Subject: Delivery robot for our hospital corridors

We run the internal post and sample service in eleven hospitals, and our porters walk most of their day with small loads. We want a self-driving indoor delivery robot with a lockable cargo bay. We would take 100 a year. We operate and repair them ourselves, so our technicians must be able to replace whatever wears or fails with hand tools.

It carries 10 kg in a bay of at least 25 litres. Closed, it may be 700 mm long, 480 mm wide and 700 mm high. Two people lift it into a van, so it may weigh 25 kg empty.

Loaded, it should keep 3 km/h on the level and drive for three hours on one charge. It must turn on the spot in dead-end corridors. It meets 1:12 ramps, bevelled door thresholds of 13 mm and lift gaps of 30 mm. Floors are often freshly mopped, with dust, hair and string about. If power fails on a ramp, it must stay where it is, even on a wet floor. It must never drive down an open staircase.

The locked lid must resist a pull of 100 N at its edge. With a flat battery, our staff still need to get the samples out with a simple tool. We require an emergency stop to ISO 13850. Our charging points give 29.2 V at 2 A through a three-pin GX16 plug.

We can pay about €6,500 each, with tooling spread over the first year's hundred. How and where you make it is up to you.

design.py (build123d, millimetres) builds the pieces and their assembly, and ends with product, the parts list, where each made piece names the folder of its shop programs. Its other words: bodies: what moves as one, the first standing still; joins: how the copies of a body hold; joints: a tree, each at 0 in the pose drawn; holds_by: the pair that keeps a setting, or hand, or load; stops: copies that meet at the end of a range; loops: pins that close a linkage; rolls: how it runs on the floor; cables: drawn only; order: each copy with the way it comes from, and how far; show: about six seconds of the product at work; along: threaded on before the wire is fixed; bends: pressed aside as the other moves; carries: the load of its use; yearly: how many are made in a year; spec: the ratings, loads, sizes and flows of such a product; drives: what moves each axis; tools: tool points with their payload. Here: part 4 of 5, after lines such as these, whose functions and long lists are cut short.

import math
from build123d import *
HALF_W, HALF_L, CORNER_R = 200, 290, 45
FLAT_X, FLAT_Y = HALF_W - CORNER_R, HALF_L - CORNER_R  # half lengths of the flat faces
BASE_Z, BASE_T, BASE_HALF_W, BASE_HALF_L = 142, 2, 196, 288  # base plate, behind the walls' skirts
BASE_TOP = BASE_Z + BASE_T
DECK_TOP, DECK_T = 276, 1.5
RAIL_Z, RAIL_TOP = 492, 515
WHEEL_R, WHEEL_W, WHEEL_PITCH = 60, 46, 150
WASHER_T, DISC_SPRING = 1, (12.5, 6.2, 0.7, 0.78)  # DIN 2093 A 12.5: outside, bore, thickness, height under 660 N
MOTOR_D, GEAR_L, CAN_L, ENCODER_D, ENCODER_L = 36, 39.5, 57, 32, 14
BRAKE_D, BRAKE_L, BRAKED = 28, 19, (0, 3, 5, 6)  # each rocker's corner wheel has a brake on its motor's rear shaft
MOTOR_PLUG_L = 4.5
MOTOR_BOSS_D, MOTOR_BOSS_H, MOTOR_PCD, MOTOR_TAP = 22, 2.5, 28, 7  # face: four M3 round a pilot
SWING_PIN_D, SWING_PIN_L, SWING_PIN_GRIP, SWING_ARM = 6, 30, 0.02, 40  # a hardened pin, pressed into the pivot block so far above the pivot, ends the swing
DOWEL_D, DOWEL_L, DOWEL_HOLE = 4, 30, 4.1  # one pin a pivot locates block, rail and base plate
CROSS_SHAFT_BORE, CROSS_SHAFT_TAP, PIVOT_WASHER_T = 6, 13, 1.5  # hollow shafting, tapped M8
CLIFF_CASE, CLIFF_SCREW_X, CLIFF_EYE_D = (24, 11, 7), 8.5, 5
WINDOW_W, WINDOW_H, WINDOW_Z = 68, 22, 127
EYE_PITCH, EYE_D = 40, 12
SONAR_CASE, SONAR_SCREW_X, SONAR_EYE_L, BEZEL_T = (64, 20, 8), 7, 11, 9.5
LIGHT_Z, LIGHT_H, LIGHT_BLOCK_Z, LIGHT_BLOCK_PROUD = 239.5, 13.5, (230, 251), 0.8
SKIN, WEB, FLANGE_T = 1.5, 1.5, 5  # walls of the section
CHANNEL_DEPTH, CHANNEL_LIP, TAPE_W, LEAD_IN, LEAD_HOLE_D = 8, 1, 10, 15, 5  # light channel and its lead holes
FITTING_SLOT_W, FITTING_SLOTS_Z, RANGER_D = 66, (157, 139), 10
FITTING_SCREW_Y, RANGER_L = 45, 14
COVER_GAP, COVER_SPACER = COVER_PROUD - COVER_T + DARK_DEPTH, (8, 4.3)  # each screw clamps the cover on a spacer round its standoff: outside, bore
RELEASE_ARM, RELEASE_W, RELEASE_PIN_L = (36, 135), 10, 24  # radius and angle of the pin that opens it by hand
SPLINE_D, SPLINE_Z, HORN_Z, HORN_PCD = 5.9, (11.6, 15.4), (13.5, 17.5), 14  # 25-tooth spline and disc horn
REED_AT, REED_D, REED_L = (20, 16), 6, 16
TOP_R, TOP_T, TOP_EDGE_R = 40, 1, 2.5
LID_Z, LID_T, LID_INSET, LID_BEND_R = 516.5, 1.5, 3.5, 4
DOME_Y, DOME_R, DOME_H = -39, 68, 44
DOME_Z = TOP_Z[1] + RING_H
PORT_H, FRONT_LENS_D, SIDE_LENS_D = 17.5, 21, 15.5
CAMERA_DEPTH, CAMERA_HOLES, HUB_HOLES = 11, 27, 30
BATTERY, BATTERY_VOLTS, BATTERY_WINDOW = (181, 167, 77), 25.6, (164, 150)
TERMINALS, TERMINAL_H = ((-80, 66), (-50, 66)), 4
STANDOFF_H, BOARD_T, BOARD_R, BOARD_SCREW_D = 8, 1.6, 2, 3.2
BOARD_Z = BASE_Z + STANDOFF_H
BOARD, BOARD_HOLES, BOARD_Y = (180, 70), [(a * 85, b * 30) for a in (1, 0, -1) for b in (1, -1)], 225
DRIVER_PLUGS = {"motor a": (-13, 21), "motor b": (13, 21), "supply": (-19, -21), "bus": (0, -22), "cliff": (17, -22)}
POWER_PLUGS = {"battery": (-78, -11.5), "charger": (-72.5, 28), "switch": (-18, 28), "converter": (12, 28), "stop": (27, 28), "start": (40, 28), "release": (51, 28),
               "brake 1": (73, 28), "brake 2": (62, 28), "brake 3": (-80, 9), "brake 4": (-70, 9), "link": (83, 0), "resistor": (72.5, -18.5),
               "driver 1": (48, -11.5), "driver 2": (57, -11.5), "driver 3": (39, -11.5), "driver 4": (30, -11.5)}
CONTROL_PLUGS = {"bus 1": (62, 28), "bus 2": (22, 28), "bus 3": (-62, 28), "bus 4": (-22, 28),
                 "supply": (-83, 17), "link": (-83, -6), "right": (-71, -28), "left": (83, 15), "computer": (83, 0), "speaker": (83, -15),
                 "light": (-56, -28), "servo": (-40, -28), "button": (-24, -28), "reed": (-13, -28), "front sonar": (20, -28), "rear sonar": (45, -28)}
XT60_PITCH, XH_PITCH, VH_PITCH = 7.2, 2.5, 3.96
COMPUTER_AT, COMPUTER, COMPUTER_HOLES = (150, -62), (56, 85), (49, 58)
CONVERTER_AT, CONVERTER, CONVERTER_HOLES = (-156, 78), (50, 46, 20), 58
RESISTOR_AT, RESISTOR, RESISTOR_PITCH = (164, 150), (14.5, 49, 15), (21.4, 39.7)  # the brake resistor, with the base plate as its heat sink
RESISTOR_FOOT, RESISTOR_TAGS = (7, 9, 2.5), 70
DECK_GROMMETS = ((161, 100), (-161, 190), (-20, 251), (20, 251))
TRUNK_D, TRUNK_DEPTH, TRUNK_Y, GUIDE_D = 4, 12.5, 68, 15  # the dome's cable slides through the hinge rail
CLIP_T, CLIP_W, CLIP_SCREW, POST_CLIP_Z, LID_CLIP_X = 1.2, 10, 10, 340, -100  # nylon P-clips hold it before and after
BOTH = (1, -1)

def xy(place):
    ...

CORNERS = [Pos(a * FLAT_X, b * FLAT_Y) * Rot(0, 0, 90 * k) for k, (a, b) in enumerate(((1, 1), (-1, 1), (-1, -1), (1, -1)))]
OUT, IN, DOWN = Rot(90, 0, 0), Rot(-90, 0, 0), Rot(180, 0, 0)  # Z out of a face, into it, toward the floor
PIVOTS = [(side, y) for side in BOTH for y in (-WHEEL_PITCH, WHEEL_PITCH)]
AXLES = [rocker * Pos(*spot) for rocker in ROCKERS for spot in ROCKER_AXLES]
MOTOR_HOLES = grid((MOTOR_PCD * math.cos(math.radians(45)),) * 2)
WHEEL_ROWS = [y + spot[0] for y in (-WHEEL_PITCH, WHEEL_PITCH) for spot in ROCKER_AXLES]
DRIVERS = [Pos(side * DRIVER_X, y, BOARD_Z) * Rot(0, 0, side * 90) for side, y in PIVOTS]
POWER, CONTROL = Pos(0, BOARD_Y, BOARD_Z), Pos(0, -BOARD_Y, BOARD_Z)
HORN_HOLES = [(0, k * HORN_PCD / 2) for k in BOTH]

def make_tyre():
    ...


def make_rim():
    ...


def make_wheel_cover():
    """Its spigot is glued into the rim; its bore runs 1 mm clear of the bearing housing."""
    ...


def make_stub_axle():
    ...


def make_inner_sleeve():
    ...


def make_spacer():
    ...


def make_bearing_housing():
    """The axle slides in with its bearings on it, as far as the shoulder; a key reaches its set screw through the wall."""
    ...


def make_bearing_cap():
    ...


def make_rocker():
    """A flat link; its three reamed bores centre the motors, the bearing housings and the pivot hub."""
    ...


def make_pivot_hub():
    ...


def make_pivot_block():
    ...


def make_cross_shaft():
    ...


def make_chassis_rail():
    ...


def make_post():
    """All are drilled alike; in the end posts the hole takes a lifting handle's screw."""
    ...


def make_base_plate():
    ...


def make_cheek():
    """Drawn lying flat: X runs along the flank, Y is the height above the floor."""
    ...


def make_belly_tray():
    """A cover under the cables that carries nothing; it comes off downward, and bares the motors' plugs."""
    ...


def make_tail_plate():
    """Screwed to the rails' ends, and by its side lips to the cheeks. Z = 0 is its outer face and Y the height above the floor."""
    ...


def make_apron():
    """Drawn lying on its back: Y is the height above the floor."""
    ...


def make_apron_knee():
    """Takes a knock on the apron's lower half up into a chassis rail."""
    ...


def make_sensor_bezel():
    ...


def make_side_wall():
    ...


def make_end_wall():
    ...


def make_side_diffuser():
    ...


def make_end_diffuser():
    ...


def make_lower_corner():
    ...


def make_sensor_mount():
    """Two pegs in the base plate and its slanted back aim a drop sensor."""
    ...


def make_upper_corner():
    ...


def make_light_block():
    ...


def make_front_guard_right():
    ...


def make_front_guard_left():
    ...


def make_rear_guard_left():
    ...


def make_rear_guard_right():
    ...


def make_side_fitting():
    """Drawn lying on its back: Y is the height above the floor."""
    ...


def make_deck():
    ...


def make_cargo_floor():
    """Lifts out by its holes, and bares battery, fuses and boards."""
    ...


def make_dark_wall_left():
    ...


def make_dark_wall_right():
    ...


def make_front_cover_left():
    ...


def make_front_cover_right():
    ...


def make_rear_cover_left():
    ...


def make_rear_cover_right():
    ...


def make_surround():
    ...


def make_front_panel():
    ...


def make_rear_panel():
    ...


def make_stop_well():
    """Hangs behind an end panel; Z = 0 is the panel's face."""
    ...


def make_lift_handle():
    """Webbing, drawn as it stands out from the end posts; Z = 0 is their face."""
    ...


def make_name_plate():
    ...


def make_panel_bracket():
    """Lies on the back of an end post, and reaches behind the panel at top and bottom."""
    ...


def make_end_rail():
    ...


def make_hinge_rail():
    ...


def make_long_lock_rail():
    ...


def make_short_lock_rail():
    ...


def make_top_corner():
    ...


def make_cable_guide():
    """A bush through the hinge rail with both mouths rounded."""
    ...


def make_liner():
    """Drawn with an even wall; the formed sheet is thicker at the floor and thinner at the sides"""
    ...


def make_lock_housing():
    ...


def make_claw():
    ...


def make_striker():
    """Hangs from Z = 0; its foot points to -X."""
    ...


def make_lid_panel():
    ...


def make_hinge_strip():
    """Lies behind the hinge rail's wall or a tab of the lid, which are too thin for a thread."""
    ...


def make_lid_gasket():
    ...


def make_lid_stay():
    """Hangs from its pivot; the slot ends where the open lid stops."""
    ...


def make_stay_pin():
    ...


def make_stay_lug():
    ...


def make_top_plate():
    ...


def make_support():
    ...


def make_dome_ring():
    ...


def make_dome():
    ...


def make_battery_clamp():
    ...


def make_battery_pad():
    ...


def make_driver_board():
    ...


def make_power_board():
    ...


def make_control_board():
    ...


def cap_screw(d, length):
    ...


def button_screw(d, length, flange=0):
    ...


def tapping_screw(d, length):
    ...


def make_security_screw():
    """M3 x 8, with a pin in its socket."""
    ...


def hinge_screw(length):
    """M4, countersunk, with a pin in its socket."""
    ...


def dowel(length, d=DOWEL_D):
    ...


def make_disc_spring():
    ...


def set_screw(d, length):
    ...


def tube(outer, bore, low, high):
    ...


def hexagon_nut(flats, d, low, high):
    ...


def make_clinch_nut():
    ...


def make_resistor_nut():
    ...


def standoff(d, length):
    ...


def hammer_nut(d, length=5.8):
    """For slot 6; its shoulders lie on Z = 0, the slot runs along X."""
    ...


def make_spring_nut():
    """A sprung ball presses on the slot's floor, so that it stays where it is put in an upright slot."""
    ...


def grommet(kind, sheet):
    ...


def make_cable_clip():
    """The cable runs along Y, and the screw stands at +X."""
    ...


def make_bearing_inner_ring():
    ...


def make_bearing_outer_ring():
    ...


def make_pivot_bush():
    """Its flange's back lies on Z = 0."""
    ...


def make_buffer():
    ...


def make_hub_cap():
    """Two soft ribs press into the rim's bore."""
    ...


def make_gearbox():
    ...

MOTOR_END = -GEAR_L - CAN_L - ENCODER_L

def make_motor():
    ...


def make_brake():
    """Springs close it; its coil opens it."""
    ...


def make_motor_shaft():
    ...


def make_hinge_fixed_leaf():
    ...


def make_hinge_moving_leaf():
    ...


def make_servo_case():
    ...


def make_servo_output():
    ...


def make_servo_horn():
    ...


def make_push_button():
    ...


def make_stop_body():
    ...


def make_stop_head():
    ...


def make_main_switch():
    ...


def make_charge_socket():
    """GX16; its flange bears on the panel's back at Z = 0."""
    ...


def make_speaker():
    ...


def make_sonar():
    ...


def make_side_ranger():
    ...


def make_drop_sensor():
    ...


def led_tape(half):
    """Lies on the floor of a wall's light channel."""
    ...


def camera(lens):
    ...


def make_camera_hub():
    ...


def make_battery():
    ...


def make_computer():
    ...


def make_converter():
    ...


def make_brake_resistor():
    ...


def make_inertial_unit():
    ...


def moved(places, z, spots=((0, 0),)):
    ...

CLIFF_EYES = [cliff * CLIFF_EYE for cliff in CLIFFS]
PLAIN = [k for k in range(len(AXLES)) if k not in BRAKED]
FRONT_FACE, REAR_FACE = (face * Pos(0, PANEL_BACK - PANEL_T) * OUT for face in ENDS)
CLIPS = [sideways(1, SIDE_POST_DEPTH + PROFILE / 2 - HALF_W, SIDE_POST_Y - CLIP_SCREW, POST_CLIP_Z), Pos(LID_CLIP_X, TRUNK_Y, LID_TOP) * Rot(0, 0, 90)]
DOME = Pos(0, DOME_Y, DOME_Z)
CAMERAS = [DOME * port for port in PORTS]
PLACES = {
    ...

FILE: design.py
    "Camera screw": [*[place * DOWN for place in moved(CAMERAS, -1.6, [(k * CAMERA_HOLES / 2, 0) for k in BOTH])], *moved([DOME], BOARD_T, [(k * HUB_HOLES / 2, 0) for k in BOTH])],
}


def copies(name, piece):
    return [place * piece for place in PLACES[name]]


if __name__ == "__main__":
    m4x6, m4x8, m5x10, m5x12, m4_hammer = button_screw(4, 6), button_screw(4, 8), button_screw(5, 10), button_screw(5, 12), hammer_nut(4)
    m4_spring_nut = make_spring_nut()
    assembly = Compound(children=[
        *copies("Base plate", make_base_plate()),  # Base plate
        *copies("Chassis rail", make_chassis_rail()),  # Chassis rail
        *copies("Chassis screw", m4x6),  # Chassis screw
        *copies("Chassis nut", m4_hammer),  # Chassis nut
        *copies("Pivot block", make_pivot_block()),  # Pivot block
        *copies("Block dowel", dowel(DOWEL_L)),  # Block dowel
        *copies("Swing pin", dowel(SWING_PIN_L, SWING_PIN_D)),  # Swing pin
        *copies("Block screw", cap_screw(5, 12)),  # Block screw
        *copies("Block nut", hammer_nut(5)),  # Block nut
        *copies("Cross shaft", make_cross_shaft()),  # Cross shaft
        *copies("Shaft set screw", set_screw(5, 6)),  # Shaft set screw
        *copies("Buffer", make_buffer()),  # Buffer
        *copies("Buffer screw", button_screw(6, 8)),  # Buffer screw
        *copies("Belly tray", make_belly_tray()),  # Belly tray
        *copies("Tray screw", m4x6),  # Tray screw
        *copies("Tray nut", make_clinch_nut()),  # Tray nut
        *copies("Tail plate", make_tail_plate()),  # Tail plate
        *copies("Tail screw", m4x6),  # Tail screw
        *copies("Tail nut", make_clinch_nut()),  # Tail nut
        *copies("Sensor mount", make_sensor_mount()),  # Sensor mount
        *copies("Mount screw", tapping_screw(2.9, 9.5)),  # Mount screw
        *copies("Drop sensor", make_drop_sensor()),  # Drop sensor
        *copies("Drop sensor screw", tapping_screw(2.2, 13)),  # Drop sensor screw
        *copies("Cheek", make_cheek()),  # Cheek
        *copies("Cheek screw", m4x6),  # Cheek screw
        *copies("Cheek nut", m4_hammer),  # Cheek nut
        *copies("Flap screw", m5x10),  # Flap screw
        *copies("Apron", make_apron()),  # Apron
        *copies("Apron screw", m5x12),  # Apron screw
        *copies("Apron knee", make_apron_knee()),  # Apron knee
        *copies("Knee screw", cap_screw(5, 12)),  # Knee screw
        *copies("Knee nut", hammer_nut(5)),  # Knee nut
        *copies("Sensor bezel", make_sensor_bezel()),  # Sensor bezel
        *copies("Sonar", make_sonar()),  # Sonar
        *copies("Sonar screw", tapping_screw(2.9, 16)),  # Sonar screw
        *copies("Rocker", make_rocker()),  # Rocker
        *copies("Pivot hub", make_pivot_hub()),  # Pivot hub
        *copies("Hub screw", cap_screw(3, 8)),  # Hub screw
        *copies("Pivot bush", make_pivot_bush()),  # Pivot bush
        *copies("Spacer", make_spacer()),  # Spacer
        *copies("Pivot washer", tube(20, 8.4, 0, PIVOT_WASHER_T)),  # Pivot washer
        *copies("Pivot screw", button_screw(8, 12)),  # Pivot screw
        *copies("Bearing outer ring", make_bearing_outer_ring()),  # Bearing outer ring
        *copies("Bearing inner ring", make_bearing_inner_ring()),  # Bearing inner ring
        *copies("Bearing housing", make_bearing_housing()),  # Bearing housing
        *copies("Bearing cap", make_bearing_cap()),  # Bearing cap
        *copies("Inner sleeve", make_inner_sleeve()),  # Inner sleeve
        *copies("Gearbox", make_gearbox()),  # Gearbox
        *copies("Motor", make_motor()),  # Motor
        *copies("Motor shaft", make_motor_shaft()),  # Motor shaft
        *copies("Braked gearbox", make_gearbox()),  # Braked gearbox
        *copies("Braked motor", make_motor()),  # Braked motor
        *copies("Braked motor shaft", make_motor_shaft()),  # Braked motor shaft
        *copies("Brake", make_brake()),  # Brake
        *copies("Motor screw", cap_screw(3, 50)),  # Motor screw
        *copies("Stub axle", make_stub_axle()),  # Stub axle
        *copies("Axle set screw", set_screw(4, 5)),  # Axle set screw
        *copies("Rim", make_rim()),  # Rim
        *copies("Tyre", make_tyre()),  # Tyre
        *copies("Wheel cover", make_wheel_cover()),  # Wheel cover
        *copies("Wheel washer", tube(15, 5.3, 0, WASHER_T)),  # Wheel washer
        *copies("Disc spring", make_disc_spring()),  # Disc spring
        *copies("Wheel screw", m5x12),  # Wheel screw
        *copies("Hub cap", make_hub_cap()),  # Hub cap
        *copies("End wall", make_end_wall()),  # End wall
        *copies("Side wall", make_side_wall()),  # Side wall
        *copies("End diffuser", make_end_diffuser()),  # End diffuser
        *copies("Side diffuser", make_side_diffuser()),  # Side diffuser
        *copies("End LED tape", led_tape(FLAT_X)),  # End LED tape
        *copies("Side LED tape", led_tape(FLAT_Y)),  # Side LED tape
        *copies("Foot screw", m4x8),  # Foot screw
        *copies("Lower corner", make_lower_corner()),  # Lower corner
        *copies("Light block", make_light_block()),  # Light block
        *copies("Upper corner", make_upper_corner()),  # Upper corner
        *copies("Corner screw", cap_screw(4, 60)),  # Corner screw
        *copies("Rear guard left", make_rear_guard_left()),  # Rear guard left
        *copies("Rear guard right", make_rear_guard_right()),  # Rear guard right
        *copies("Front guard right", make_front_guard_right()),  # Front guard right
        *copies("Front guard left", make_front_guard_left()),  # Front guard left
        *copies("Guard screw", button_screw(4, 12)),  # Guard screw
        *copies("Side fitting", make_side_fitting()),  # Side fitting
        *copies("Fitting screw", tapping_screw(2.2, 6.5)),  # Fitting screw
        *copies("Side ranger", make_side_ranger()),  # Side ranger
        *copies("Board standoff", standoff(3, STANDOFF_H)),  # Board standoff
        *copies("Board screw", button_screw(3, 6)),  # Board screw
        *copies("Driver board", make_driver_board()),  # Driver board
        *copies("Power board", make_power_board()),  # Power board
        *copies("Control board", make_control_board()),  # Control board
        *copies("Computer", make_computer()),  # Computer
        *copies("Computer standoff", standoff(2.5, STANDOFF_H)),  # Computer standoff
        *copies("Computer screw", button_screw(2.5, 6)),  # Computer screw
        *copies("Converter", make_converter()),  # Converter
        *copies("Inertial unit", make_inertial_unit()),  # Inertial unit
        *copies("Brake resistor", make_brake_resistor()),  # Brake resistor
        *copies("Resistor nut", make_resistor_nut()),  # Resistor nut
        *copies("Resistor screw", button_screw(3, 8)),  # Resistor screw
        *copies("Battery", make_battery()),  # Battery
        *copies("Battery pad", make_battery_pad()),  # Battery pad
        *copies("Battery clamp", make_battery_clamp()),  # Battery clamp
        *copies("Base nut", make_clinch_nut()),  # Base nut
        *copies("Base screw", m4x8),  # Base screw
        *copies("Base grommet", grommet("base", BASE_T)),  # Base grommet
        *copies("Deck", make_deck()),  # Deck
        *copies("Deck screw", m4x8),  # Deck screw
        *copies("Deck grommet", grommet("deck", DECK_T)),  # Deck grommet
        *copies("Cargo floor", make_cargo_floor()),  # Cargo floor
        *copies("Floor nut", make_clinch_nut()),  # Floor nut
        *copies("Floor screw", m4x6),  # Floor screw
        *copies("Post", make_post()),  # Post
        *copies("Post foot screw", m5x12),  # Post foot screw
        *copies("Post head screw", m5x12),  # Post head screw
        *copies("Dark wall left", make_dark_wall_left()),  # Dark wall left
        *copies("Dark wall right", make_dark_wall_right()),  # Dark wall right
        *copies("Dark wall screw", m4x6),  # Dark wall screw
        *copies("Dark wall nut", m4_spring_nut),  # Dark wall nut
        *copies("Cover standoff", standoff(3, 6)),  # Cover standoff
        *copies("Cover spacer", tube(*COVER_SPACER, 0, COVER_GAP)),  # Cover spacer
        *copies("Cover screw", make_security_screw()),  # Cover screw
        *copies("Front cover left", make_front_cover_left()),  # Front cover left
        *copies("Front cover right", make_front_cover_right()),  # Front cover right
        *copies("Rear cover left", make_rear_cover_left()),  # Rear cover left
        *copies("Rear cover right", make_rear_cover_right()),  # Rear cover right
        *copies("Surround", make_surround()),  # Surround
        *copies("Panel bracket", make_panel_bracket()),  # Panel bracket
        *copies("Panel standoff", standoff(6, 20)),  # Panel standoff
        *copies("Bracket screw", m4x6),  # Bracket screw
        *copies("Bracket nut", m4_spring_nut),  # Bracket nut
        *copies("Front panel", make_front_panel()),  # Front panel
        *copies("Rear panel", make_rear_panel()),  # Rear panel
        *copies("Panel screw", button_screw(6, 10, flange=13.6)),  # Panel screw
        *copies("Lift handle", make_lift_handle()),  # Lift handle
        *copies("Handle screw", button_screw(4, 30, flange=9.4)),  # Handle screw
        *copies("Handle nut", make_clinch_nut()),  # Handle nut
        *copies("Name plate", make_name_plate()),  # Name plate
        *copies("Stop well", make_stop_well()),  # Stop well
        *copies("Well screw", tapping_screw(2.9, 9.5)),  # Well screw
        *copies("Stop button", make_stop_body()),  # Stop button
        *copies("Stop button head", make_stop_head()),  # Stop button head
        *copies("Stop button nut", tube(20, 16, -4, 0)),  # Stop button nut
        *copies("Panel button", make_push_button()),  # Panel button
        *copies("Panel button nut", hexagon_nut(18, 16, -3, 0)),  # Panel button nut
        *copies("Main switch", make_main_switch()),  # Main switch
        *copies("Charge socket", make_charge_socket()),  # Charge socket
        *copies("Charge socket nut", hexagon_nut(18, 16, 0, 2)),  # Charge socket nut
        *copies("Speaker", make_speaker()),  # Speaker
        *copies("End rail", make_end_rail()),  # End rail
        *copies("Hinge rail", make_hinge_rail()),  # Hinge rail
        *copies("Long lock rail", make_long_lock_rail()),  # Long lock rail
        *copies("Short lock rail", make_short_lock_rail()),  # Short lock rail
        *copies("Top corner", make_top_corner()),  # Top corner
        *copies("Spigot screw", tapping_screw(3.5, 13)),  # Spigot screw
        *copies("Liner", make_liner()),  # Liner
        *copies("Lock housing", make_lock_housing()),  # Lock housing
        *copies("Lid button", make_push_button()),  # Lid button
        *copies("Lid button nut", hexagon_nut(18, 16, -3, 0)),  # Lid button nut
        *copies("Reed switch", tube(REED_D, 0, 0, REED_L)),  # Reed switch
        *copies("Servo", make_servo_case()),  # Servo
        *copies("Servo output", make_servo_output()),  # Servo output
        *copies("Servo screw", tapping_screw(3.5, 9.5)),  # Servo screw
        *copies("Servo horn", make_servo_horn()),  # Servo horn
        *copies("Horn screw", button_screw(3, 6)),  # Horn screw
        *copies("Claw", make_claw()),  # Claw
        *copies("Claw screw", cap_screw(3, 25)),  # Claw screw
        *copies("Release pin", dowel(RELEASE_PIN_L)),  # Release pin
        *copies("Hinge fixed leaf", make_hinge_fixed_leaf()),  # Hinge fixed leaf
        *copies("Hinge moving leaf", make_hinge_moving_leaf()),  # Hinge moving leaf
        *copies("Hinge strip", make_hinge_strip()),  # Hinge strip
        *copies("Rail hinge screw", hinge_screw(12)),  # Rail hinge screw
        *copies("Lid hinge screw", hinge_screw(10)),  # Lid hinge screw
        *copies("Lid panel", make_lid_panel()),  # Lid panel
        *copies("Lid gasket", make_lid_gasket()),  # Lid gasket
        *copies("Lid stud", tube(4, 0, 0, 8)),  # Lid stud
        *copies("Lid nut", hexagon_nut(7, 4, 0, 3.2)),  # Lid nut
        *copies("Stay lug", make_stay_lug()),  # Stay lug
        *copies("Stay pivot", standoff(4, 6)),  # Stay pivot
        *copies("Lid stay", make_lid_stay()),  # Lid stay
        *copies("Stay screw", button_screw(4, 6, flange=9.4)),  # Stay screw
        *copies("Stay pin", make_stay_pin()),  # Stay pin
        *copies("Pin screw", button_screw(4, 25, flange=9.4)),  # Pin screw
        *copies("Pin nut", m4_spring_nut),  # Pin nut
        *copies("Lid magnet", tube(8, 0, 0, 1)),  # Lid magnet
        *copies("Striker", make_striker()),  # Striker
        *copies("Striker nut", make_clinch_nut()),  # Striker nut
        *copies("Striker screw", button_screw(4, 6, flange=9.4)),  # Striker screw
        *copies("Support", make_support()),  # Support
        *copies("Top plate", make_top_plate()),  # Top plate
        *copies("Top stud", tube(4, 0, 0, 25)),  # Top stud
        *copies("Top nut", hexagon_nut(7, 4, 0, 3.2)),  # Top nut
        *copies("Cable guide", make_cable_guide()),  # Cable guide
        *copies("Cable clip", make_cable_clip()),  # Cable clip
        *copies("Clip screw", button_screw(4, 8, flange=9.4)),  # Clip screw
        *copies("Clip nut", m4_spring_nut),  # Clip nut
        *copies("Lid grommet", grommet("lid", LID_T)),  # Lid grommet
        *copies("Top grommet", grommet("top", TOP_T)),  # Top grommet
        *copies("Dome ring", make_dome_ring()),  # Dome ring
        *copies("Dome", make_dome()),  # Dome
        *copies("Dome screw", tapping_screw(3.5, 25)),  # Dome screw
        *copies("Front camera", camera(FRONT_LENS_D)),  # Front camera
        *copies("Side camera", camera(SIDE_LENS_D)),  # Side camera
        *copies("Camera hub", make_camera_hub()),  # Camera hub
        *copies("Camera screw", tapping_screw(2.2, 6.5)),  # Camera screw
    ])


# ---------------------------------------------------------------- The product

def made(name, material, finish):
    return {name: {"folder": name.lower().replace(" ", "_"), "material": material, "finish": finish}}


def bought(what, *names, **facts):
    return {name: {"bought": what, **facts} for name in names}


def thread(d, pitch, low, high, male=False, spot=(0, 0)):
    return {"male": male, "d": d, "pitch": pitch, "from": [*spot, low], "to": [*spot, high]}


def flanged(d, pitch, length, grams, *names):
    return bought(f"flanged button head screw ISO 7380-2, M{d} x {length}, black", *names, material="steel", finish="blackened steel", grams=grams, threads=[thread(d, pitch, 0, -length, True)])


def gear_motor(what, gearbox, motor, shaft):
    return {**bought(what, gearbox, material="steel and zinc", finish="steel", grams=182, threads=[thread(3, 0.5, 0, -MOTOR_TAP, spot=spot) for spot in MOTOR_HOLES]),
            **bought(what, motor, material="zinc steel", finish="grey zinc steel", grams=227), **bought(what, shaft, material="steel C45", finish="steel", grams=11)}


def each(name, *numbers):
    """The names of a piece's copies: those numbered, or all."""
    return [f"{name}-{n}" for n in numbers or range(1, len(PLACES[name]) + 1)]


def share(name, k, sets):
    """The numbers of those copies that belong to set k of so many equal sets."""
    count = len(PLACES[name]) // sets
    return range(k * count + 1, (k + 1) * count + 1)


def joined(name, host, how, *numbers):
    """Joins the copies of a piece, in equal shares, to those of its host."""
    guests, hosts = each(name, *numbers), each(host)
    return [[guest, hosts[k * len(hosts) // len(guests)], how] for k, guest in enumerate(guests)]


def direction(place, local):
    return [round(v, 4) + 0 for v in (place * Pos(*local)).position - place.position]


def put(name, *numbers, way=None, back=False, travel=30):
    """Steps for copies that come from one way, or each along its own axis (back: from behind)."""
    steps = {}
    for copy in each(name, *numbers):
        come = way or direction(PLACES[name][int(copy.split("-")[1]) - 1], (0, 0, -1 if back else 1))
        steps.setdefault(tuple(come), []).append(copy)
    return [{"put": names, "from": list(come), "travel": travel} for come, names in steps.items()]


def slide(name, axis, length, numbers=()):
    """Slot nuts slide in from the nearer end (a post's from the top), the deepest first."""
    along = {n: tuple(PLACES[name][n - 1].position)[axis] for n in numbers or range(1, len(PLACES[name]) + 1)}
    return [{"put": each(name, n), "from": [math.copysign(k == axis, along[n]) + 0 for k in range(3)], "travel": length} for n in sorted(along, key=lambda n: abs(along[n]))]


def group(name, steps, way, travel):
    return [{"group": name, "steps": steps}, {"put": ["@" + name], "from": list(way), "travel": travel}]


def first(*names):
    return [{"put": list(names)}]


def together(names, way, travel):
    return [{"put": list(names), "from": list(way), "travel": travel}]


UP, BELOW, TO_LEFT, TO_RIGHT, AHEAD, BEHIND = (0, 0, 1), (0, 0, -1), (1, 0, 0), (-1, 0, 0), (0, -1, 0), (0, 1, 0)
EXTRUDED, SHEET, HARD = "aluminium 6063-T6", "aluminium 5052-H32", "aluminium 6061-T6"
SILVER, DARK, PALE, BLACK = "aluminium", "#2b2826 paint", "#e4dfd6 plastic", "#211f1e plastic"
GEAR_MOTOR = "planetary gear motor 36 mm, 24 V, 51:1, 160 rpm, 1.5 N m, encoder"
BRAKED_MOTOR = GEAR_MOTOR + ", spring-applied brake 24 V 3 W"  # 0.06 N m on the motor, 3 N m at the wheel
TORQUE_HINGE = "torque hinge 40 x 40, left, 0.8 N m, for M4"  # four hold 3.2 N m; the lid asks 3.7 when level, so it sinks gently onto its gasket; open, it leans on its stays
SERVO_NAME = "hobby servo standard 55 g, metal gears, 1 N m, with position feedback wire"
STOP_NAME = "emergency stop mushroom switch for a 16 mm hole, latching, 2 NC, 5 A"
BUTTON_NAME = "flush stainless push button for a 16 mm hole, momentary, 3 A"
SOCKET_NAME = "three-pin charging socket GX16 for a 16 mm hole, 7 A"

PIECES = {
    **made("Base plate", SHEET, DARK),
    **made("Chassis rail", EXTRUDED, SILVER),
    **made("Pivot block", HARD, SILVER),
    **made("Cross shaft", "hardened shaft steel", "steel"),
    **made("Belly tray", SHEET, DARK),
    **made("Tail plate", SHEET, DARK),
    **made("Cheek", SHEET, DARK),
    **made("Apron", HARD, SILVER),
    **made("Apron knee", HARD, SILVER),
    **made("Sensor bezel", "PA12", BLACK),
    **made("Sensor mount", "PA12", BLACK),
    **made("Rocker", HARD, DARK),
    **made("Pivot hub", HARD, SILVER),
    **made("Spacer", "stainless steel 303", "stainless steel"),
    **made("Bearing housing", HARD, SILVER),
    **made("Bearing cap", HARD, SILVER),
    **made("Inner sleeve", HARD, SILVER),
    **made("Stub axle", "stainless steel 303", "stainless steel"),
    **made("Rim", "PA6-GF30", "#9b968f plastic"),
    **made("Tyre", "rubber NR", "black rubber"),
    **made("Wheel cover", "ABS", BLACK),
    **made("End wall", EXTRUDED, SILVER),
    **made("Side wall", EXTRUDED, SILVER),
    **made("End diffuser", "PC", "#9fd6f7 plastic"),
    **made("Side diffuser", "PC", "#9fd6f7 plastic"),
    **made("Lower corner", EXTRUDED, SILVER),
    **made("Upper corner", EXTRUDED, SILVER),
    **made("Light block", "PA12", BLACK),
    **made("Front guard left", "PA12", BLACK),
    **made("Front guard right", "PA12", BLACK),
    **made("Rear guard left", "PA12", BLACK),
    **made("Rear guard right", "PA12", BLACK),
    **made("Side fitting", "PA12", BLACK),
    **made("Driver board", "FR4", "green"),
    **made("Power board", "FR4", "green"),
    **made("Control board", "FR4", "green"),
    **made("Battery clamp", SHEET, SILVER),
    **made("Battery pad", "foam", "black"),
    **made("Deck", SHEET, SILVER),
    **made("Cargo floor", SHEET, SILVER),
    **made("Post", EXTRUDED, SILVER),
    **made("Dark wall left", SHEET, "#3b3734 paint"),
    **made("Dark wall right", SHEET, "#3b3734 paint"),
    **made("Front cover left", "ABS", PALE),
    **made("Front cover right", "ABS", PALE),
    **made("Rear cover left", "ABS", PALE),
    **made("Rear cover right", "ABS", PALE),
    **made("Surround", "ABS", BLACK),
    **made("Panel bracket", SHEET, SILVER),
    **made("Front panel", HARD, SILVER),
    **made("Rear panel", HARD, SILVER),
    **made("Stop well", "PA12", "yellow paint"),
    **made("Name plate", "acrylic", PALE),
    **made("End rail", EXTRUDED, SILVER),
    **made("Hinge rail", EXTRUDED, SILVER),
    **made("Long lock rail", EXTRUDED, SILVER),
    **made("Short lock rail", EXTRUDED, SILVER),
    **made("Top corner", "PA12", BLACK),
    **made("Liner", "ABS", "#8c8c8c plastic"),
    **made("Lock housing", "PA12", BLACK),
    **made("Claw", HARD, SILVER),
    **made("Striker", "stainless steel 304", "stainless steel"),
    **made("Hinge strip", "stainless steel 304", "stainless steel"),
    **made("Lid panel", HARD, DARK),
    **made("Lid gasket", "foam", "black"),  # against dust only
    **made("Lid stay", HARD, SILVER),
    **made("Stay lug", SHEET, SILVER),
    **made("Stay pin", "stainless steel 303", "stainless steel"),
    **made("Cable guide", "PA12", BLACK),
    **made("Support", "ABS", BLACK),
    **made("Top plate", SHEET, SILVER),
    **made("Dome ring", "PA12", "#e9e4da paint"),
    **made("Dome", "PA12", "#bfd3a4 paint"),
    **bought("ISO7380 M4x6", "Chassis screw", "Cheek screw", "Tray screw", "Tail screw", "Floor screw", "Dark wall screw", "Bracket screw"),
    **bought("ISO7380 M4x8", "Foot screw", "Base screw", "Deck screw"),
    **bought("ISO7380 M4x12", "Guard screw"),
    **bought("ISO7380 M5x10", "Flap screw"),
    **bought("ISO7380 M5x12", "Post foot screw", "Post head screw", "Wheel screw", "Apron screw"),
    **bought("ISO7380 M6x8", "Buffer screw"),
    **bought("ISO7380 M8x12", "Pivot screw"),
    **bought("ISO7380 M3x6", "Board screw", "Horn screw"),
    **bought("ISO7380 M3x8", "Resistor screw"),
    **bought("ISO7380 M2.5x6", "Computer screw"),
    **flanged(6, 1, 10, 4, "Panel screw"),
    **flanged(4, 0.7, 6, 1.2, "Striker screw", "Stay screw"),
    **flanged(4, 0.7, 8, 1.4, "Clip screw"),
    **flanged(4, 0.7, 25, 2.7, "Pin screw"),
    **flanged(4, 0.7, 30, 3.1, "Handle screw"),
    **bought("coated polyester webbing handle, 20 x 3, eyelets 238 apart", "Lift handle", material="polyester", finish="black rubber", grams=25),
    **bought("tamper-resistant flanged button head screw, pin in hexagon, M3 x 8, black", "Cover screw", material="steel", finish="blackened steel", grams=0.7,
             threads=[thread(3, 0.5, 0, -8, True)]),
    **bought("ISO4762 M3x8", "Hub screw"),
    **bought("ISO4762 M3x25", "Claw screw"),
    **bought("ISO4762 M5x12", "Block screw", "Knee screw"),
    **bought("ISO4762 M3x50", "Motor screw"),
    **bought("ISO4762 M4x60", "Corner screw"),
    **bought("ISO4026 M5x6", "Shaft set screw"),
    **bought("ISO4026 M4x5", "Axle set screw"),
    **bought("ISO2338 4x30", "Block dowel"),
    **bought("ISO2338 4x24", "Release pin"),
    **bought("hardened dowel pin 6 m6 x 30, steel, ISO 8734", "Swing pin", material="hardened steel, 60 HRC", finish="steel", grams=6.66),
    **bought("tamper-resistant countersunk screw, pin in hexagon, M4 x 12, black", "Rail hinge screw", material="steel", finish="blackened steel", grams=1.3,
             threads=[thread(4, 0.7, -2.3, -12, True)]),
    **bought("tamper-resistant countersunk screw, pin in hexagon, M4 x 10, black", "Lid hinge screw", material="steel", finish="blackened steel", grams=1.1,
             threads=[thread(4, 0.7, -2.3, -10, True)]),
    **bought("TAPPING 2.2x6.5", "Camera screw", "Fitting screw"),
    **bought("TAPPING 2.2x13", "Drop sensor screw"),
    **bought("TAPPING 2.9x9.5", "Well screw", "Mount screw"),
    **bought("TAPPING 2.9x16", "Sonar screw"),
    **bought("TAPPING 3.5x9.5", "Servo screw"),
    **bought("TAPPING 3.5x13", "Spigot screw"),
    **bought("TAPPING 3.5x25", "Dome screw"),
    **bought("ISO4032 M4", "Top nut", "Lid nut"),
    **bought("STUD M4x8", "Lid stud"),
    **bought("STUD M4x25", "Top stud"),
    **bought("CLINCH M4", "Base nut", "Floor nut", "Striker nut", "Tray nut", "Tail nut", "Handle nut"),
    **bought("CLINCH M3", "Resistor nut"),
    **bought("STANDOFF M2.5x8", "Computer standoff"),
    **bought("STANDOFF M3x8", "Board standoff"),
    **bought("STANDOFF M3x6", "Cover standoff"),
    **bought("STANDOFF M4x6", "Stay pivot"),
    **bought("STANDOFF M6x20", "Panel standoff"),
    **bought("aluminium round spacer M4 x 5, plain, outside 8", "Cover spacer", material="aluminium", finish="aluminium", grams=0.48),
    **bought("BEARING 6801", "Bearing outer ring", "Bearing inner ring"),
    **bought("MAGNET 8x1", "Lid magnet"),
    **bought("hammer nut for profile 20, slot 6, M4, steel", "Chassis nut", "Cheek nut", material="mild steel", finish="zinc steel", grams=1.2, threads=[thread(4, 0.7, 1.3, -3.1)]),
    **bought("slot nut with spring ball for profile 20, slot 6, M4, steel", "Dark wall nut", "Bracket nut", "Pin nut", "Clip nut",
             material="mild steel", finish="zinc steel", grams=2.8, threads=[thread(4, 0.7, 1.3, -3.1)]),
    **bought("hammer nut for profile 20, slot 6, M5, steel", "Block nut", "Knee nut", material="mild steel", finish="zinc steel", grams=1, threads=[thread(5, 0.8, 1.3, -3.1)]),
    **bought("penny washer M8, 20 x 1.5, black steel", "Pivot washer", material="mild steel", finish="blackened steel", grams=3),
    **bought("large or penny washer ISO7093 M5, 15 x 1, zinc steel", "Wheel washer", material="mild steel", finish="zinc steel", grams=1.2),
    **bought("disc spring DIN 2093 A, 12.5 x 6.2 x 0.7, 660 N", "Disc spring", material="spring steel", finish="blackened steel", grams=0.5),
    **bought("sintered bronze bush with flange, 12 x 15 x 12, oiled", "Pivot bush", material="sintered bronze", finish="bronze", grams=6),
    **bought("rubber bump stop 20 x 20 with tapped M6 plate, 70 Shore A", "Buffer", material="rubber", finish="black rubber", grams=13, threads=[thread(6, 1, 0, 7)]),
    **bought("ribbed push-in plug for a 23 mm bore", "Hub cap", material="TPE", finish=BLACK, grams=1.1),
    **bought("rubber grommet for a 25 mm hole, 25 x 19, 2 mm panel", "Base grommet", material="rubber", finish="black rubber", grams=3, flexible=True),
    **bought("rubber grommet for a 16 mm hole, 16 x 12, 1.5 mm panel", "Deck grommet", material="rubber", finish="black rubber", grams=1.4, flexible=True),
    **bought("rubber grommet for a 12 mm hole, 12 x 8, 1 mm panel", "Top grommet", material="rubber", finish="black rubber", grams=0.9, flexible=True),
    **bought("rubber grommet for a 10 mm hole, 10 x 7, 1.5 mm panel", "Lid grommet", material="rubber", finish="black rubber", grams=0.7, flexible=True),
    **bought("nylon P-clip 4 mm, 10 wide, M4, black", "Cable clip", material="pa6", finish="black plastic", grams=0.55, flexible=True),
    **gear_motor(GEAR_MOTOR, "Gearbox", "Motor", "Motor shaft"),
    **gear_motor(BRAKED_MOTOR, "Braked gearbox", "Braked motor", "Braked motor shaft"),
    **bought(BRAKED_MOTOR, "Brake", material="steel", finish="blackened steel", grams=55),
    **bought(TORQUE_HINGE, "Hinge fixed leaf", material="zinc die-cast", finish="black powder coated", grams=38.5),
    **bought(TORQUE_HINGE, "Hinge moving leaf", material="zinc die-cast", finish="black powder coated", grams=26.6),

    **bought(SERVO_NAME, "Servo", material="pa6, glass-filled", finish="black plastic", grams=53.8),
    **bought(SERVO_NAME, "Servo output", material="brass", finish="brass", grams=1.2, threads=[thread(3, 0.5, SPLINE_Z[1], SPLINE_Z[1] - 4.8)]),
    **bought("aluminium disc horn, 20 mm, for a 25-tooth spline, two M3 on 14", "Servo horn", material="aluminium", finish="aluminium", grams=3,
             threads=[thread(3, 0.5, HORN_Z[1], HORN_Z[0], spot=spot) for spot in HORN_HOLES]),
    **bought(BUTTON_NAME, "Lid button", "Panel button", material="stainless steel 304", finish="stainless steel", grams=16, threads=[thread(16, 1, 0, -15, True)]),
    **bought(BUTTON_NAME, "Lid button nut", "Panel button nut", material="nickel brass", finish="nickel", grams=2.4, threads=[thread(16, 1, 0, -3)]),
    **bought(STOP_NAME, "Stop button", material="pa6", finish="yellow plastic", grams=10, threads=[thread(16, 1, -9.5, -0.5, True)]),
    **bought(STOP_NAME, "Stop button head", material="pa6", finish="red plastic", grams=6),
    **bought(STOP_NAME, "Stop button nut", material="pa6", finish="grey plastic", grams=1.5, threads=[thread(16, 1, -4, 0)]),
    **bought(SOCKET_NAME, "Charge socket", material="zinc alloy, nickel plated", finish="nickel", grams=12, threads=[thread(16, 1, 0, 11.5, True)]),
    **bought(SOCKET_NAME, "Charge socket nut", material="brass, nickel plated", finish="nickel", grams=1.4, threads=[thread(16, 1, 0, 2)]),
    **bought("round rocker switch, hole 23, on-off, 16 A 250 V", "Main switch", material="pa6", finish="black plastic", grams=8.5),
    **bought("flat loudspeaker 40 mm, 8 ohm, 1 W", "Speaker", material="steel", finish="black", grams=9),
    **bought("reed switch 6 x 16, normally open, 0.5 A", "Reed switch", material="ABS", finish="white plastic", grams=2),
    **bought("ultrasonic range sensor, two transducers, cased, 5 V 0.1 W", "Sonar", material="ABS", finish="#b9b9b9 plastic", grams=18),
    **bought("time-of-flight range sensor, 10 mm barrel, 5 V 0.1 W", "Side ranger", material="stainless steel 304", finish="stainless steel", grams=8),
    **bought("time-of-flight floor sensor, 3 degree beam, 1 m range, cased, switching output, 5 V 0.1 W", "Drop sensor", material="ABS", finish="black plastic", grams=3),
    **bought("self-adhesive LED tape, blue, 5 V 1.5 W, 292 mm", "End LED tape", material="polyimide", finish="white plastic", grams=6),
    **bought("self-adhesive LED tape, blue, 5 V 2.4 W, 472 mm", "Side LED tape", material="polyimide", finish="white plastic", grams=10),
    **bought("USB camera module with 21 mm fisheye lens, 5 V 1 W", "Front camera", material="FR4 and glass", finish="#2f3630 plastic", grams=16),
    **bought("USB camera module with 15.5 mm wide lens, 5 V 0.7 W", "Side camera", material="FR4 and glass", finish="#2f3630 plastic", grams=9),
    **bought("four-port USB hub module with Wi-Fi radio and aerial, 5 V 1 W", "Camera hub", material="FR4", finish="green", grams=9),
    **bought("LiFePO4 battery pack 25.6 V 12 Ah with 30 A protection board and thermistor", "Battery", material="ABS", finish="#27384f plastic", grams=2800),
    **bought("single-board computer 85 x 56 with heat sink, 5 V 10 W", "Computer", material="FR4", finish="green", grams=85),
    **bought("potted DC-DC converter, 24 V to 5 V 8 A", "Converter", material="aluminium", finish="aluminium", grams=90),
    **bought("wirewound resistor in aluminium housing, 3.3 ohm, 50 W", "Brake resistor", material="aluminium", finish="aluminium", grams=30),
    **bought("self-adhesive inertial unit, nine axes, cased, 5 V 0.1 W", "Inertial unit", material="ABS", finish="black plastic", grams=8),
}

ROCKER_NAMES = [f"{'left' if side > 0 else 'right'} {'front' if y < 0 else 'rear'} rocker" for side, y in PIVOTS]
WHEEL_NAMES = [f"{'left' if axle.position.X > 0 else 'right'} wheel {WHEEL_ROWS.index(round(axle.position.Y)) + 1}" for axle in AXLES]
ON_ROCKER = ("Rocker", "Pivot hub", "Hub screw", "Pivot bush", "Bearing housing", "Bearing cap", "Bearing outer ring", "Motor screw")
ON_WHEEL = ("Stub axle", "Axle set screw", "Bearing inner ring", "Inner sleeve", "Spacer", "Rim", "Tyre", "Wheel cover", "Wheel washer", "Disc spring", "Wheel screw", "Hub cap")
ON_LID = ("Lid panel", "Lid gasket", "Lid magnet", "Hinge moving leaf", "Lid hinge screw", "Striker", "Striker nut", "Striker screw", "Support",
          "Top plate", "Top stud", "Top nut", "Dome ring", "Dome", "Dome screw", "Front camera", "Side camera", "Camera hub", "Camera screw",
          "Lid stud", "Lid nut", "Stay lug", "Stay pivot", "Stay screw", "Lid grommet", "Top grommet")
LID, STAY_NAMES = [*[copy for piece in ON_LID for copy in each(piece)], "Cable clip-2", "Hinge strip-3", "Hinge strip-4"], ("front stay", "rear stay")


def drive(k):
    """The copies of wheel k's gear motor: its shaft, its gearbox, and the rest."""
    names, wheels = (("Braked motor shaft", "Braked gearbox", "Braked motor", "Brake"), BRAKED) if k in BRAKED else (("Motor shaft", "Gearbox", "Motor"), PLAIN)
    return [f"{name}-{wheels.index(k) + 1}" for name in names]


def wall_steps(kind, n, way):
    """A lower wall is dressed before it is stood on the base."""
    along, out = direction(PLACES[kind + " wall"][n - 1], (1, 0, 0)), list(way)
    steps = [*first(f"{kind} wall-{n}"), *put(kind + " LED tape", n, way=out), *put(kind + " diffuser", n, way=along, travel=2 * HALF_L)]
    if kind == "Side":
        steps += [*put("Side fitting", n), *put("Fitting screw", *share("Fitting screw", n - 1, 2)), *put("Side ranger", n, back=True)]
    return group(f"{kind.lower()} wall {n}", steps, UP, 30)


def axle_steps(k):
    """Both blocks go onto their shaft first, which lines them up; their dowels then find the rails and the base plate."""
    steps = first(f"Cross shaft-{k + 1}")
    for n in (k + 1, k + 3):
        steps += group(f"block {n}", [*first(f"Pivot block-{n}"), *put("Block dowel", n), *put("Swing pin", n)], (PIVOTS[n - 1][0], 0, 0), 60)
    return group(f"axle {k + 1}", steps, BELOW, 40)


def hub_steps(n):
    """On the bench, a tube presses each bearing onto the axle by its inner ring. The axle then slides into its housing, and the cap shuts it in."""
    out = direction(AXLES[n - 1], UP)
    inner, outer = (together([f"Bearing outer ring-{j}", f"Bearing inner ring-{j}"], out, 55) for j in share("Bearing inner ring", n - 1, 8))
    spindle = [*first(f"Stub axle-{n}"), *inner, *put("Inner sleeve", n, travel=50), *outer]
    return group(f"hub {n}", [*first(f"Bearing housing-{n}"), *group(f"spindle {n}", spindle, out, 50), *put("Bearing cap", n, travel=40)], out, 30)


def rocker_steps(k):
    """Each motor's shaft slips into its axle's socket without force; the set screw goes in last, through the housing's wall."""
    side = PIVOTS[k][0]
    hub = [*first(f"Pivot hub-{k + 1}"), *put("Pivot bush", *share("Pivot bush", k, 4))]
    steps = [*first(f"Rocker-{k + 1}"), *group(f"pivot {k + 1}", hub, (side, 0, 0), 30), *put("Hub screw", *share("Hub screw", k, 4))]
    for n in share("Stub axle", k, 4):
        steps += [*hub_steps(n), *together(drive(n - 1), (-side, 0, 0), 30), *put("Motor screw", *share("Motor screw", n - 1, 8), travel=55), *put("Axle set screw", n)]
    return group(ROCKER_NAMES[k], steps, (side, 0, 0), 160)


def sonar_steps(n):
    return [*put("Sensor bezel", n), *put("Sonar", n, back=True), *put("Sonar screw", *share("Sonar screw", n - 1, 2))]


def stop_steps(n):
    """A stop button in its well: the rear panel's first, then the front one's."""
    return [*put("Stop well", n, back=True), *put("Well screw", *share("Well screw", n - 1, 2)),
            *together([f"Stop button-{n}", f"Stop button head-{n}"], (BEHIND, AHEAD)[n - 1], 70), *put("Stop button nut", n, back=True, travel=40)]


def drop_sensor_steps(n):
    return group(f"drop sensor {n}", [*first(f"Sensor mount-{n}"), *put("Drop sensor", n, back=True), *put("Drop sensor screw", *share("Drop sensor screw", n - 1, 4))], UP, 30)


def wheel_steps(n):
    """The wheel slips on by hand to within 6 mm of home; its screw then draws it against the axle alone, so no bearing takes the push."""
    return group(WHEEL_NAMES[n - 1], [*first(f"Rim-{n}"), *put("Tyre", n, travel=50), *put("Wheel cover", n, back=True)], direction(AXLES[n - 1], UP), 45)


def ring_end(n, corners):
    """An end rail with its two corners."""
    return [*first(f"End rail-{n}"), *[step for c in corners for step in put("Top corner", c, way=(math.copysign(1, CORNERS[c - 1].position.X), 0, 0))],
            *put("Spigot screw", 2 * n - 1, 2 * n)]


def under_open_lid():
    ways = {copy: [[0, way * 60, 0]] for name in ("Stay pin", "Lid stay", "Pin screw", "Stay screw") for copy, way in zip(each(name), BOTH)} | {"Liner-1": []}
    return [{"put": [copy], "path": [*ways[copy], [0, 0, 250]], "aside": {name: [0, 0, 320] for name in LID if name not in list(ways)[k:]}} for k, copy in enumerate(ways)]


LOCK_STEPS = [*first("Lock housing-1"), *group("servo", [*first("Servo-1", "Servo output-1"), *put("Servo horn"), *put("Horn screw")], AHEAD, 30), *put("Servo screw"),
              *group("claw", [*first("Claw-1"), *put("Release pin")], BEHIND, 30), *put("Claw screw"), *put("Reed switch", back=True), *put("Lid button", travel=40), *put("Lid button nut", back=True)]
APRON_STEPS = [*first("Apron-1"), *sonar_steps(1)]
TAIL_STEPS = [*first("Tail plate-1"), *put("Tail nut", travel=10), *sonar_steps(2)]
PANEL_STEPS = [*first("Rear panel-1"), *stop_steps(1), *put("Panel button", travel=40), *put("Panel button nut", back=True, travel=40), *put("Main switch"),
               *put("Charge socket", back=True), *put("Charge socket nut"), *put("Speaker", back=True)]
DOME_STEPS = [*first("Dome-1"), *put("Front camera", back=True, travel=14), *put("Side camera", back=True, travel=14), *put("Camera screw", *range(1, 9), travel=10)]
TOP_STEPS = [*first("Top plate-1"), *put("Top stud", back=True), *put("Top grommet"), *put("Dome ring"), *put("Camera hub"), *put("Camera screw", 9, 10),
             *group("dome", DOME_STEPS, UP, 30), *put("Dome screw"), *put("Support", back=True)]
LID_STEPS = [*first("Lid panel-1"), *put("Striker nut"), *put("Lid magnet", back=True), *put("Lid gasket", back=True),
             *put("Lid stud", back=True), *put("Lid grommet"), *put("Cable clip", 2), *put("Hinge strip", 3, 4, way=TO_LEFT),
             *[step for n in (1, 2) for step in group(f"lug {n}", [*first(f"Stay lug-{n}"), *put("Stay pivot", n, back=True)], BELOW, 30)], *put("Lid nut"),
             *put("Striker", back=True), *put("Striker screw"), *group("top", TOP_STEPS, UP, 30), *put("Top nut"),
             *[step for n in range(1, 5) for step in together([f"Hinge fixed leaf-{n}", f"Hinge moving leaf-{n}"], TO_RIGHT, 30)], *put("Lid hinge screw")]

ORDER = [
    *first("Base plate-1"), *put("Board standoff", back=True), *put("Computer standoff", back=True), *put("Base nut"), *put("Resistor nut"), *put("Base grommet"),
    *put("Chassis rail", way=BELOW), *slide("Chassis nut", 1, HALF_L), *slide("Block nut", 1, HALF_L), *slide("Knee nut", 1, HALF_L), *slide("Cheek nut", 1, HALF_L),
    *axle_steps(0), *axle_steps(1), *put("Block screw"), *put("Chassis screw"), *put("Cheek", 1), *put("Cheek", 2, back=True), *put("Cheek screw"), *put("Buffer"), *put("Buffer screw"),
    *wall_steps("End", 1, AHEAD), *wall_steps("End", 2, BEHIND), *put("Foot screw", 1, 2, 3, 4),
    *put("Apron knee", way=BELOW, travel=90), *group("apron", APRON_STEPS, AHEAD, 30), *put("Apron screw"), *put("Knee screw"),
    *group("tail", TAIL_STEPS, BELOW, 110), *put("Flap screw"), *put("Tail screw"),
    *[step for k in range(4) for step in rocker_steps(k)], *put("Pivot washer"), *put("Pivot screw"), *put("Shaft set screw"),
    *group("belly", [*first("Belly tray-1"), *put("Tray nut", travel=10)], BELOW, 40), *put("Tray screw"),
    *[step for n in range(1, 5) for step in drop_sensor_steps(n)], *put("Mount screw"), *put("Brake resistor"), *put("Resistor screw"),
    *put("Driver board"), *put("Power board"), *put("Control board"), *put("Board screw"), *put("Computer"), *put("Computer screw"), *put("Converter"), *put("Inertial unit"),
    *put("Battery"), *group("battery clamp", [*first("Battery clamp-1"), *put("Battery pad", back=True, travel=90)], UP, 90), *put("Base screw"),
    *wall_steps("Side", 1, TO_LEFT), *wall_steps("Side", 2, TO_RIGHT), *put("Foot screw", *range(5, 11)),
    *put("Lower corner", travel=140), *put("Light block", travel=50), *put("Upper corner"),
    *[step for end, way in (("Front", AHEAD), ("Rear", BELOW)) for side in ("left", "right") for step in put(f"{end} guard {side}", way=way, travel=90)], *put("Guard screw"),
    *group("deck", [*first("Deck-1"), *put("Floor nut"), *put("Deck grommet"), *put("Post"), *put("Post foot screw")], UP, 30),
    *put("Deck screw"), *put("Corner screw", travel=65), *slide("Bracket nut", 2, 200), *slide("Pin nut", 2, 200), *slide("Dark wall nut", 2, 200), *slide("Clip nut", 2, 200),
    *put("Cable clip", 1), *put("Clip screw"),
    *[step for k in range(4) for step in group(f"bracket {k + 1}", [*first(f"Panel bracket-{k + 1}"), *put("Panel standoff", *share("Panel standoff", k, 4), back=True), *put("Handle nut", k + 1, travel=10)],
                                               BEHIND if k < 2 else AHEAD, 30)], *put("Bracket screw"),
    *group("left wall", [*first("Dark wall left-1"), *put("Cover standoff", *range(1, 9), back=True)], TO_LEFT, 90),
    *group("right wall", [*first("Dark wall right-1"), *put("Cover standoff", *range(9, 17), back=True)], TO_RIGHT, 90), *put("Dark wall screw"),
    *group("top ring", [*ring_end(1, (3, 4)), *group("hinge rail", [*first("Hinge rail-1"), *put("Hinge strip", 1, way=BEHIND, travel=150), *put("Hinge strip", 2, way=AHEAD, travel=150), *put("Cable guide", back=True)], BEHIND, 30), *put("Long lock rail", way=BEHIND),
                        *group("lock", LOCK_STEPS, BEHIND, 60), *put("Short lock rail", way=BEHIND), *group("rear rail", ring_end(2, (1, 2)), BEHIND, 30),
                        *put("Spigot screw", *range(5, 11))], UP, 70), *put("Post head screw", travel=40),
    *group("front panel", [*first("Front panel-1"), *put("Name plate"), *stop_steps(2)], AHEAD, 70),
    *group("rear panel", PANEL_STEPS, BEHIND, 70), *put("Panel screw"), *put("Lift handle"), *put("Handle screw", travel=40),
    {"put": ["Cargo floor-1"], "path": [[0, 0, 250]]}, *put("Floor screw"), *group("lid", LID_STEPS, UP, 45), *put("Rail hinge screw"), *under_open_lid(),
    *put("Cover spacer"), *put("Surround", 1), *put("Surround", 2, back=True), *put("Front cover left", way=TO_LEFT, travel=90), *put("Front cover right", way=TO_RIGHT, travel=90),
    *put("Rear cover left", way=TO_LEFT, travel=90), *put("Rear cover right", way=TO_RIGHT, travel=90), *put("Cover screw"),
    *put("Spacer", travel=40),
    *[step for n in range(1, 9) for step in wheel_steps(n)],
    *put("Wheel washer"), *put("Disc spring"), *put("Wheel screw"), *put("Hub cap"),
]


def cable(d, colour, *corners, carried=("", 0, 0), bend=4):
    """Straight runs between corners that are rounded to so many diameters; what lies between two heights rides on the body named."""
    corners = [Vector(corner) for corner in corners]
    ways = [(b - a).normalized() for a, b in zip(corners, corners[1:])]
    stations = [(corners[0], ways[0])]
    for corner, before, after in zip(corners[1:], ways, ways[1:]):
        reach = bend * d * math.tan(math.radians(before.get_angle(after)) / 2)
        stations += [(corner - before * reach, before), (corner + after * reach, after)][:1 + (reach > 0.2)]
    stations.append((corners[-1], ways[-1]))
    body, low, high = carried
    return {"d": d, "finish": colour + " rubber",
            "through": [[body if low < p.Z < high else "chassis", [round(v, 2) for v in p], [round(v, 3) for v in way]] for p, way in stations]}


def level(z, *spots):
    return [(x, y, z) for x, y in spots]


def rise(board, spot, z):
    """From a plug on a board straight up to a height."""
    plug = xy(board * Pos(*spot))
    return [(*plug, BOARD_Z + BOARD_T), (*plug, z)]


def drop(board, spot, z):
    return rise(board, spot, z)[::-1]


def motor_cable(k):
    """From the socket on top of the motor, over the cross shaft and through the base plate to its driver."""
    side, pivot = PIVOTS[k // 2]
    x, y, z = (AXLES[k] * Pos(0, ENCODER_D / 2 + MOTOR_PLUG_L, MOTOR_END + ENCODER_L / 2)).position
    hole = (3 * side, pivot + math.copysign(3, y - pivot))
    return cable(4, "black", (x, y, z), *level(116, (x, y), hole), (*hole, 182), *drop(DRIVERS[k // 2], DRIVER_PLUGS["motor " + "ab"[k % 2]], 182),
                 carried=(ROCKER_NAMES[k // 2], 0, 120))


def brake_cable(n, height, *way):
    k = BRAKED[n - 1]
    x, y, z = (AXLES[k] * Pos(0, BRAKE_D / 2 + MOTOR_PLUG_L, MOTOR_END - BRAKE_L / 2)).position
    hole = (math.copysign(LOOM_R, x), math.copysign(WHEEL_PITCH, y))
    return cable(2.5, "red", (x, y, z), *level(104, (x, y), hole), *level(height, hole, *way), *drop(POWER, POWER_PLUGS[f"brake {n}"], height), carried=(ROCKER_NAMES[k // 2], 0, 108))


def drop_sensor_cable(k):
    back, bend = ((CLIFF_EYES[k] * Pos(0, 0, -CLIFF_CASE[2] - depth)).position for depth in (0, 75))
    return cable(2.5, "grey", back, bend, *drop(DRIVERS[k], DRIVER_PLUGS["cliff"], bend.Z))


def resistor_lead(pole):
    tag = (RESISTOR_AT[0], RESISTOR_AT[1] + pole * (RESISTOR_TAGS / 2 - 2))
    return cable(2.5, "white", *rise(POWER * Pos(pole * VH_PITCH / 2, 0), POWER_PLUGS["resistor"], 178), (*tag, 178), (*tag, BASE_TOP + RESISTOR[2] / 2))


def sonar_cable(n, plug, *way):
    back, bend = ((PLACES["Sonar"][n - 1] * Pos(EYE_PITCH / 2, 0, -SONAR_CASE[2] - depth)).position for depth in (0, 25))
    hole = (0, math.copysign(WHEEL_PITCH + LOOM_R, back.Y))
    return cable(2.5, "grey", back, bend, (*hole, WINDOW_Z), *level(190, hole, *way), *drop(CONTROL, CONTROL_PLUGS[plug], 190))


def battery_lead(colour, terminal, pole):
    (x, y), height = POWER_PLUGS["battery"], 248 + 3 * pole
    return cable(4.5, colour, (*terminal, BASE_TOP + BATTERY[2] + TERMINAL_H), (*terminal, height), *drop(POWER, (x, y + pole * XT60_PITCH / 2), height))


def lock_lead(d, plug, pin, shift, *end):
    """From a pin so far beside its plug's middle, along the left of the battery bay and up between liner and wall."""
    x, y = DECK_GROMMETS[0]
    start = rise(CONTROL * Pos(pin, 0), CONTROL_PLUGS[plug], 246 - shift)
    return cable(d, "grey", *start, *level(246 - shift, (x + shift, start[1][1]), (x + shift, y)), (x + shift, y, 300), *end)


def panel_lead(d, start, grommet, shift, *end):
    """Up through one of the deck's rear grommets."""
    hole = (DECK_GROMMETS[grommet][0] + shift[0], DECK_GROMMETS[grommet][1] + shift[1])
    return cable(d, "black", *start, (*hole, 250), (*hole, 295), *end)


def tags(spot, depth):
    """The last run to a part that stands so deep behind the rear panel."""
    return [(REAR_FACE * Pos(*spot, -depth - back)).position for back in (18, 0)]


def tape_end(face, along):
    return (face * Pos(along, CHANNEL_DEPTH, LIGHT_Z)).position


def ranger_lead(plug, side):
    back = side * (HALF_W - SKIN - RANGER_L)
    start = rise(CONTROL, CONTROL_PLUGS[plug], 180)
    return cable(2, "grey", *start, *level(180, (side * 174, start[1][1]), (side * 174, 0)), *level(FITTING_SLOTS_Z[0], (side * 174, 0), (back, 0)))


def camera_cable(place):
    bend = (place * Pos(0, 0, -12)).position
    hub = Vector(0, DOME_Y, bend.Z)
    return cable(1, "white", hub + (bend - hub).normalized() * 10, bend, (place * Pos(0, 0, -BOARD_T)).position, carried=ON_TOP)


HEADER_Y, HEADER_TOP, USB = COMPUTER_AT[1] + 8 - COMPUTER[1] / 2, BOARD_Z + 10, (COMPUTER_AT[0], COMPUTER_AT[1] + COMPUTER[1] / 2 - 8, BOARD_Z + 16)
HEADER = [(COMPUTER_AT[0] + shift, HEADER_Y) for shift in (-12, 0, 12)]
LEADS_Z, LEADS_X, LEADS_Y = BASE_TOP + 12, [CONVERTER_AT[0] + k * 15 for k in BOTH], [CONVERTER_AT[1] + k * CONVERTER[1] / 2 for k in BOTH]
LOOM_R = 7.3  # in a base grommet, the thin cables lie round the four motor cables
TAPE_X, TAPE_Y = FLAT_X - LEAD_IN, FLAT_Y - LEAD_IN
POST_CLIP, LID_CLIP = ((clip * Pos(0, 0, TRUNK_D / 2 + CLIP_T)).position for clip in CLIPS)
ON_TOP = ("lid", RAIL_TOP, DOME_Z + DOME_H)

# Rails
#   Battery 25.6 V, 30 A: two 4 mm2 leads to the power board's XT60 and its 30 A fuse. A 2 A charger feeds in behind it, through a diode and a 5 A fuse.
#   Logic 25.6 V, 5 A fuse: through the main switch to the converter, and by a 1.5 A resettable fuse to the stop circuit, the brakes and the drivers' logic.
#   Motors 25.6 V, 27 A peak: through two 30 A relays in series to four XT30 plugs, and by 2 x 1.5 mm2 to each driver (6.8 A).
#   What the motors feed back goes into the battery. With the relays open, a chopper that lives on the motor rail itself lays the brake resistor on it
#   from 32 V (9.7 A, 310 W for a moment; two 1 mm2 leads), and a suppressor takes the spikes, so that the bridges never see their 40 V.
#   5 V, 8 A: from the converter by 2 x 1 mm2 to the control board (3.5 A with the servo stalled) and to the computer (3 A with the cameras).
#   Each thin 5 V lead lies behind a resettable fuse on the control board: lamps 2 A, servo 1.5 A, sensors 0.5 A.
# Drives
#   Each wheel motor: one DRV8874 bridge, limited to 3.4 A, on its rocker's driver board; a six-core cable carries motor and encoder.
#   The drivers' controllers take their supply, their address and their speeds from the control board by a five-wire bus, so they count on through a stop.
#   They read each motor's current, and stop the robot when it pushes against something.
#   Lock servo: 5 V and its pulse from the control board; its fourth wire tells whether the claw has shut. Without power the claw stays shut:
#   behind the left front cover, whose screws take a pin key, a finger reaches the release pin through the dark wall's window and opens it with 12 N.
# Stop
#   The two stop buttons are in series. Each of a button's two contacts drops one of the motor relays, and either closes the brakes. So do the watchdog, the main switch and the charger's plug.
#   The circuit stays dropped until the start button is pressed. The motor rail then charges through 47 ohm before the second relay closes.
#   The control board reads the stop buttons and the voltage behind each relay, and will not start with a welded contact.
#   The release button frees the brakes while it is held, so that the robot can be pushed.
# Sensors and lamps
#   Both sonars, side rangers, lid button and reed switch: inputs of the control board, which also switches the LED tapes and drives the speaker.
#   A drop sensor in each corner, on its driver board, watches the floor 378 mm beyond the outer axle and 79 mm outside the tyres. The floor reads 385 mm, the crest of a ramp 480;
#   over 550, or no echo, is a drop. The motors then stop the robot from 1 m/s in 260 mm (50 ms, 2.4 m/s2), with all eight wheels on the floor.
#   Inertial unit and control board: on the computer's header. Cameras: flat cables to the hub in the dome, and the USB trunk, which slides 31 mm as the lid opens.
# A cable of several cores is drawn as one line to the middle of its plug or tags, without plugs, lugs and the ties that bundle the looms
CABLES = [
    battery_lead("red", TERMINALS[0], 1), battery_lead("black", TERMINALS[1], -1),
    *[cable(5, "red", *rise(POWER, POWER_PLUGS[f"driver {k + 1}"], z), *level(z, *way), *drop(DRIVERS[k], DRIVER_PLUGS["supply"], z))
      for k, (z, way) in enumerate(((212, [(104, 110), (104, -120)]), (200, []), (212, [(-104, 120), (-104, -90)]), (200, [])))],
    *[cable(3, "grey", *rise(CONTROL, CONTROL_PLUGS[f"bus {k + 1}"], z), *level(z, *way), *drop(DRIVERS[k], DRIVER_PLUGS["bus"], z))
      for k, (z, way) in enumerate(((185, []), (225, [(112, -100), (112, 130)]), (185, []), (225, [(-112, -100), (-112, 100)])))],
    *[motor_cable(k) for k in range(8)],
    brake_cable(1, 206, (20, -105), (98, -105), (98, 120)), brake_cable(2, 206), brake_cable(3, 206, (-20, -105), (-98, -105), (-98, 120)), brake_cable(4, 206),
    *[resistor_lead(pole) for pole in BOTH],
    *[drop_sensor_cable(k) for k in range(4)],
    cable(4, "grey", *rise(POWER, POWER_PLUGS["link"], 190), *level(190, (-120, BOARD_Y), (-120, -BOARD_Y)), *drop(CONTROL, CONTROL_PLUGS["link"], 190)),
    cable(4, "red", *rise(POWER, POWER_PLUGS["converter"], 224), (LEADS_X[1], 150, 224), *level(LEADS_Z, (LEADS_X[1], 150), (LEADS_X[1], LEADS_Y[0]))),
    cable(4, "red", *level(LEADS_Z, (LEADS_X[1], LEADS_Y[1]), (LEADS_X[1], 25)), *level(200, (LEADS_X[1], 25), (LEADS_X[1], -210)), *drop(CONTROL, CONTROL_PLUGS["supply"], 200)),
    cable(4, "red", *level(LEADS_Z, (LEADS_X[0], LEADS_Y[1]), (LEADS_X[0], 25)), *level(234, (LEADS_X[0], 25), HEADER[1]), (*HEADER[1], HEADER_TOP)),
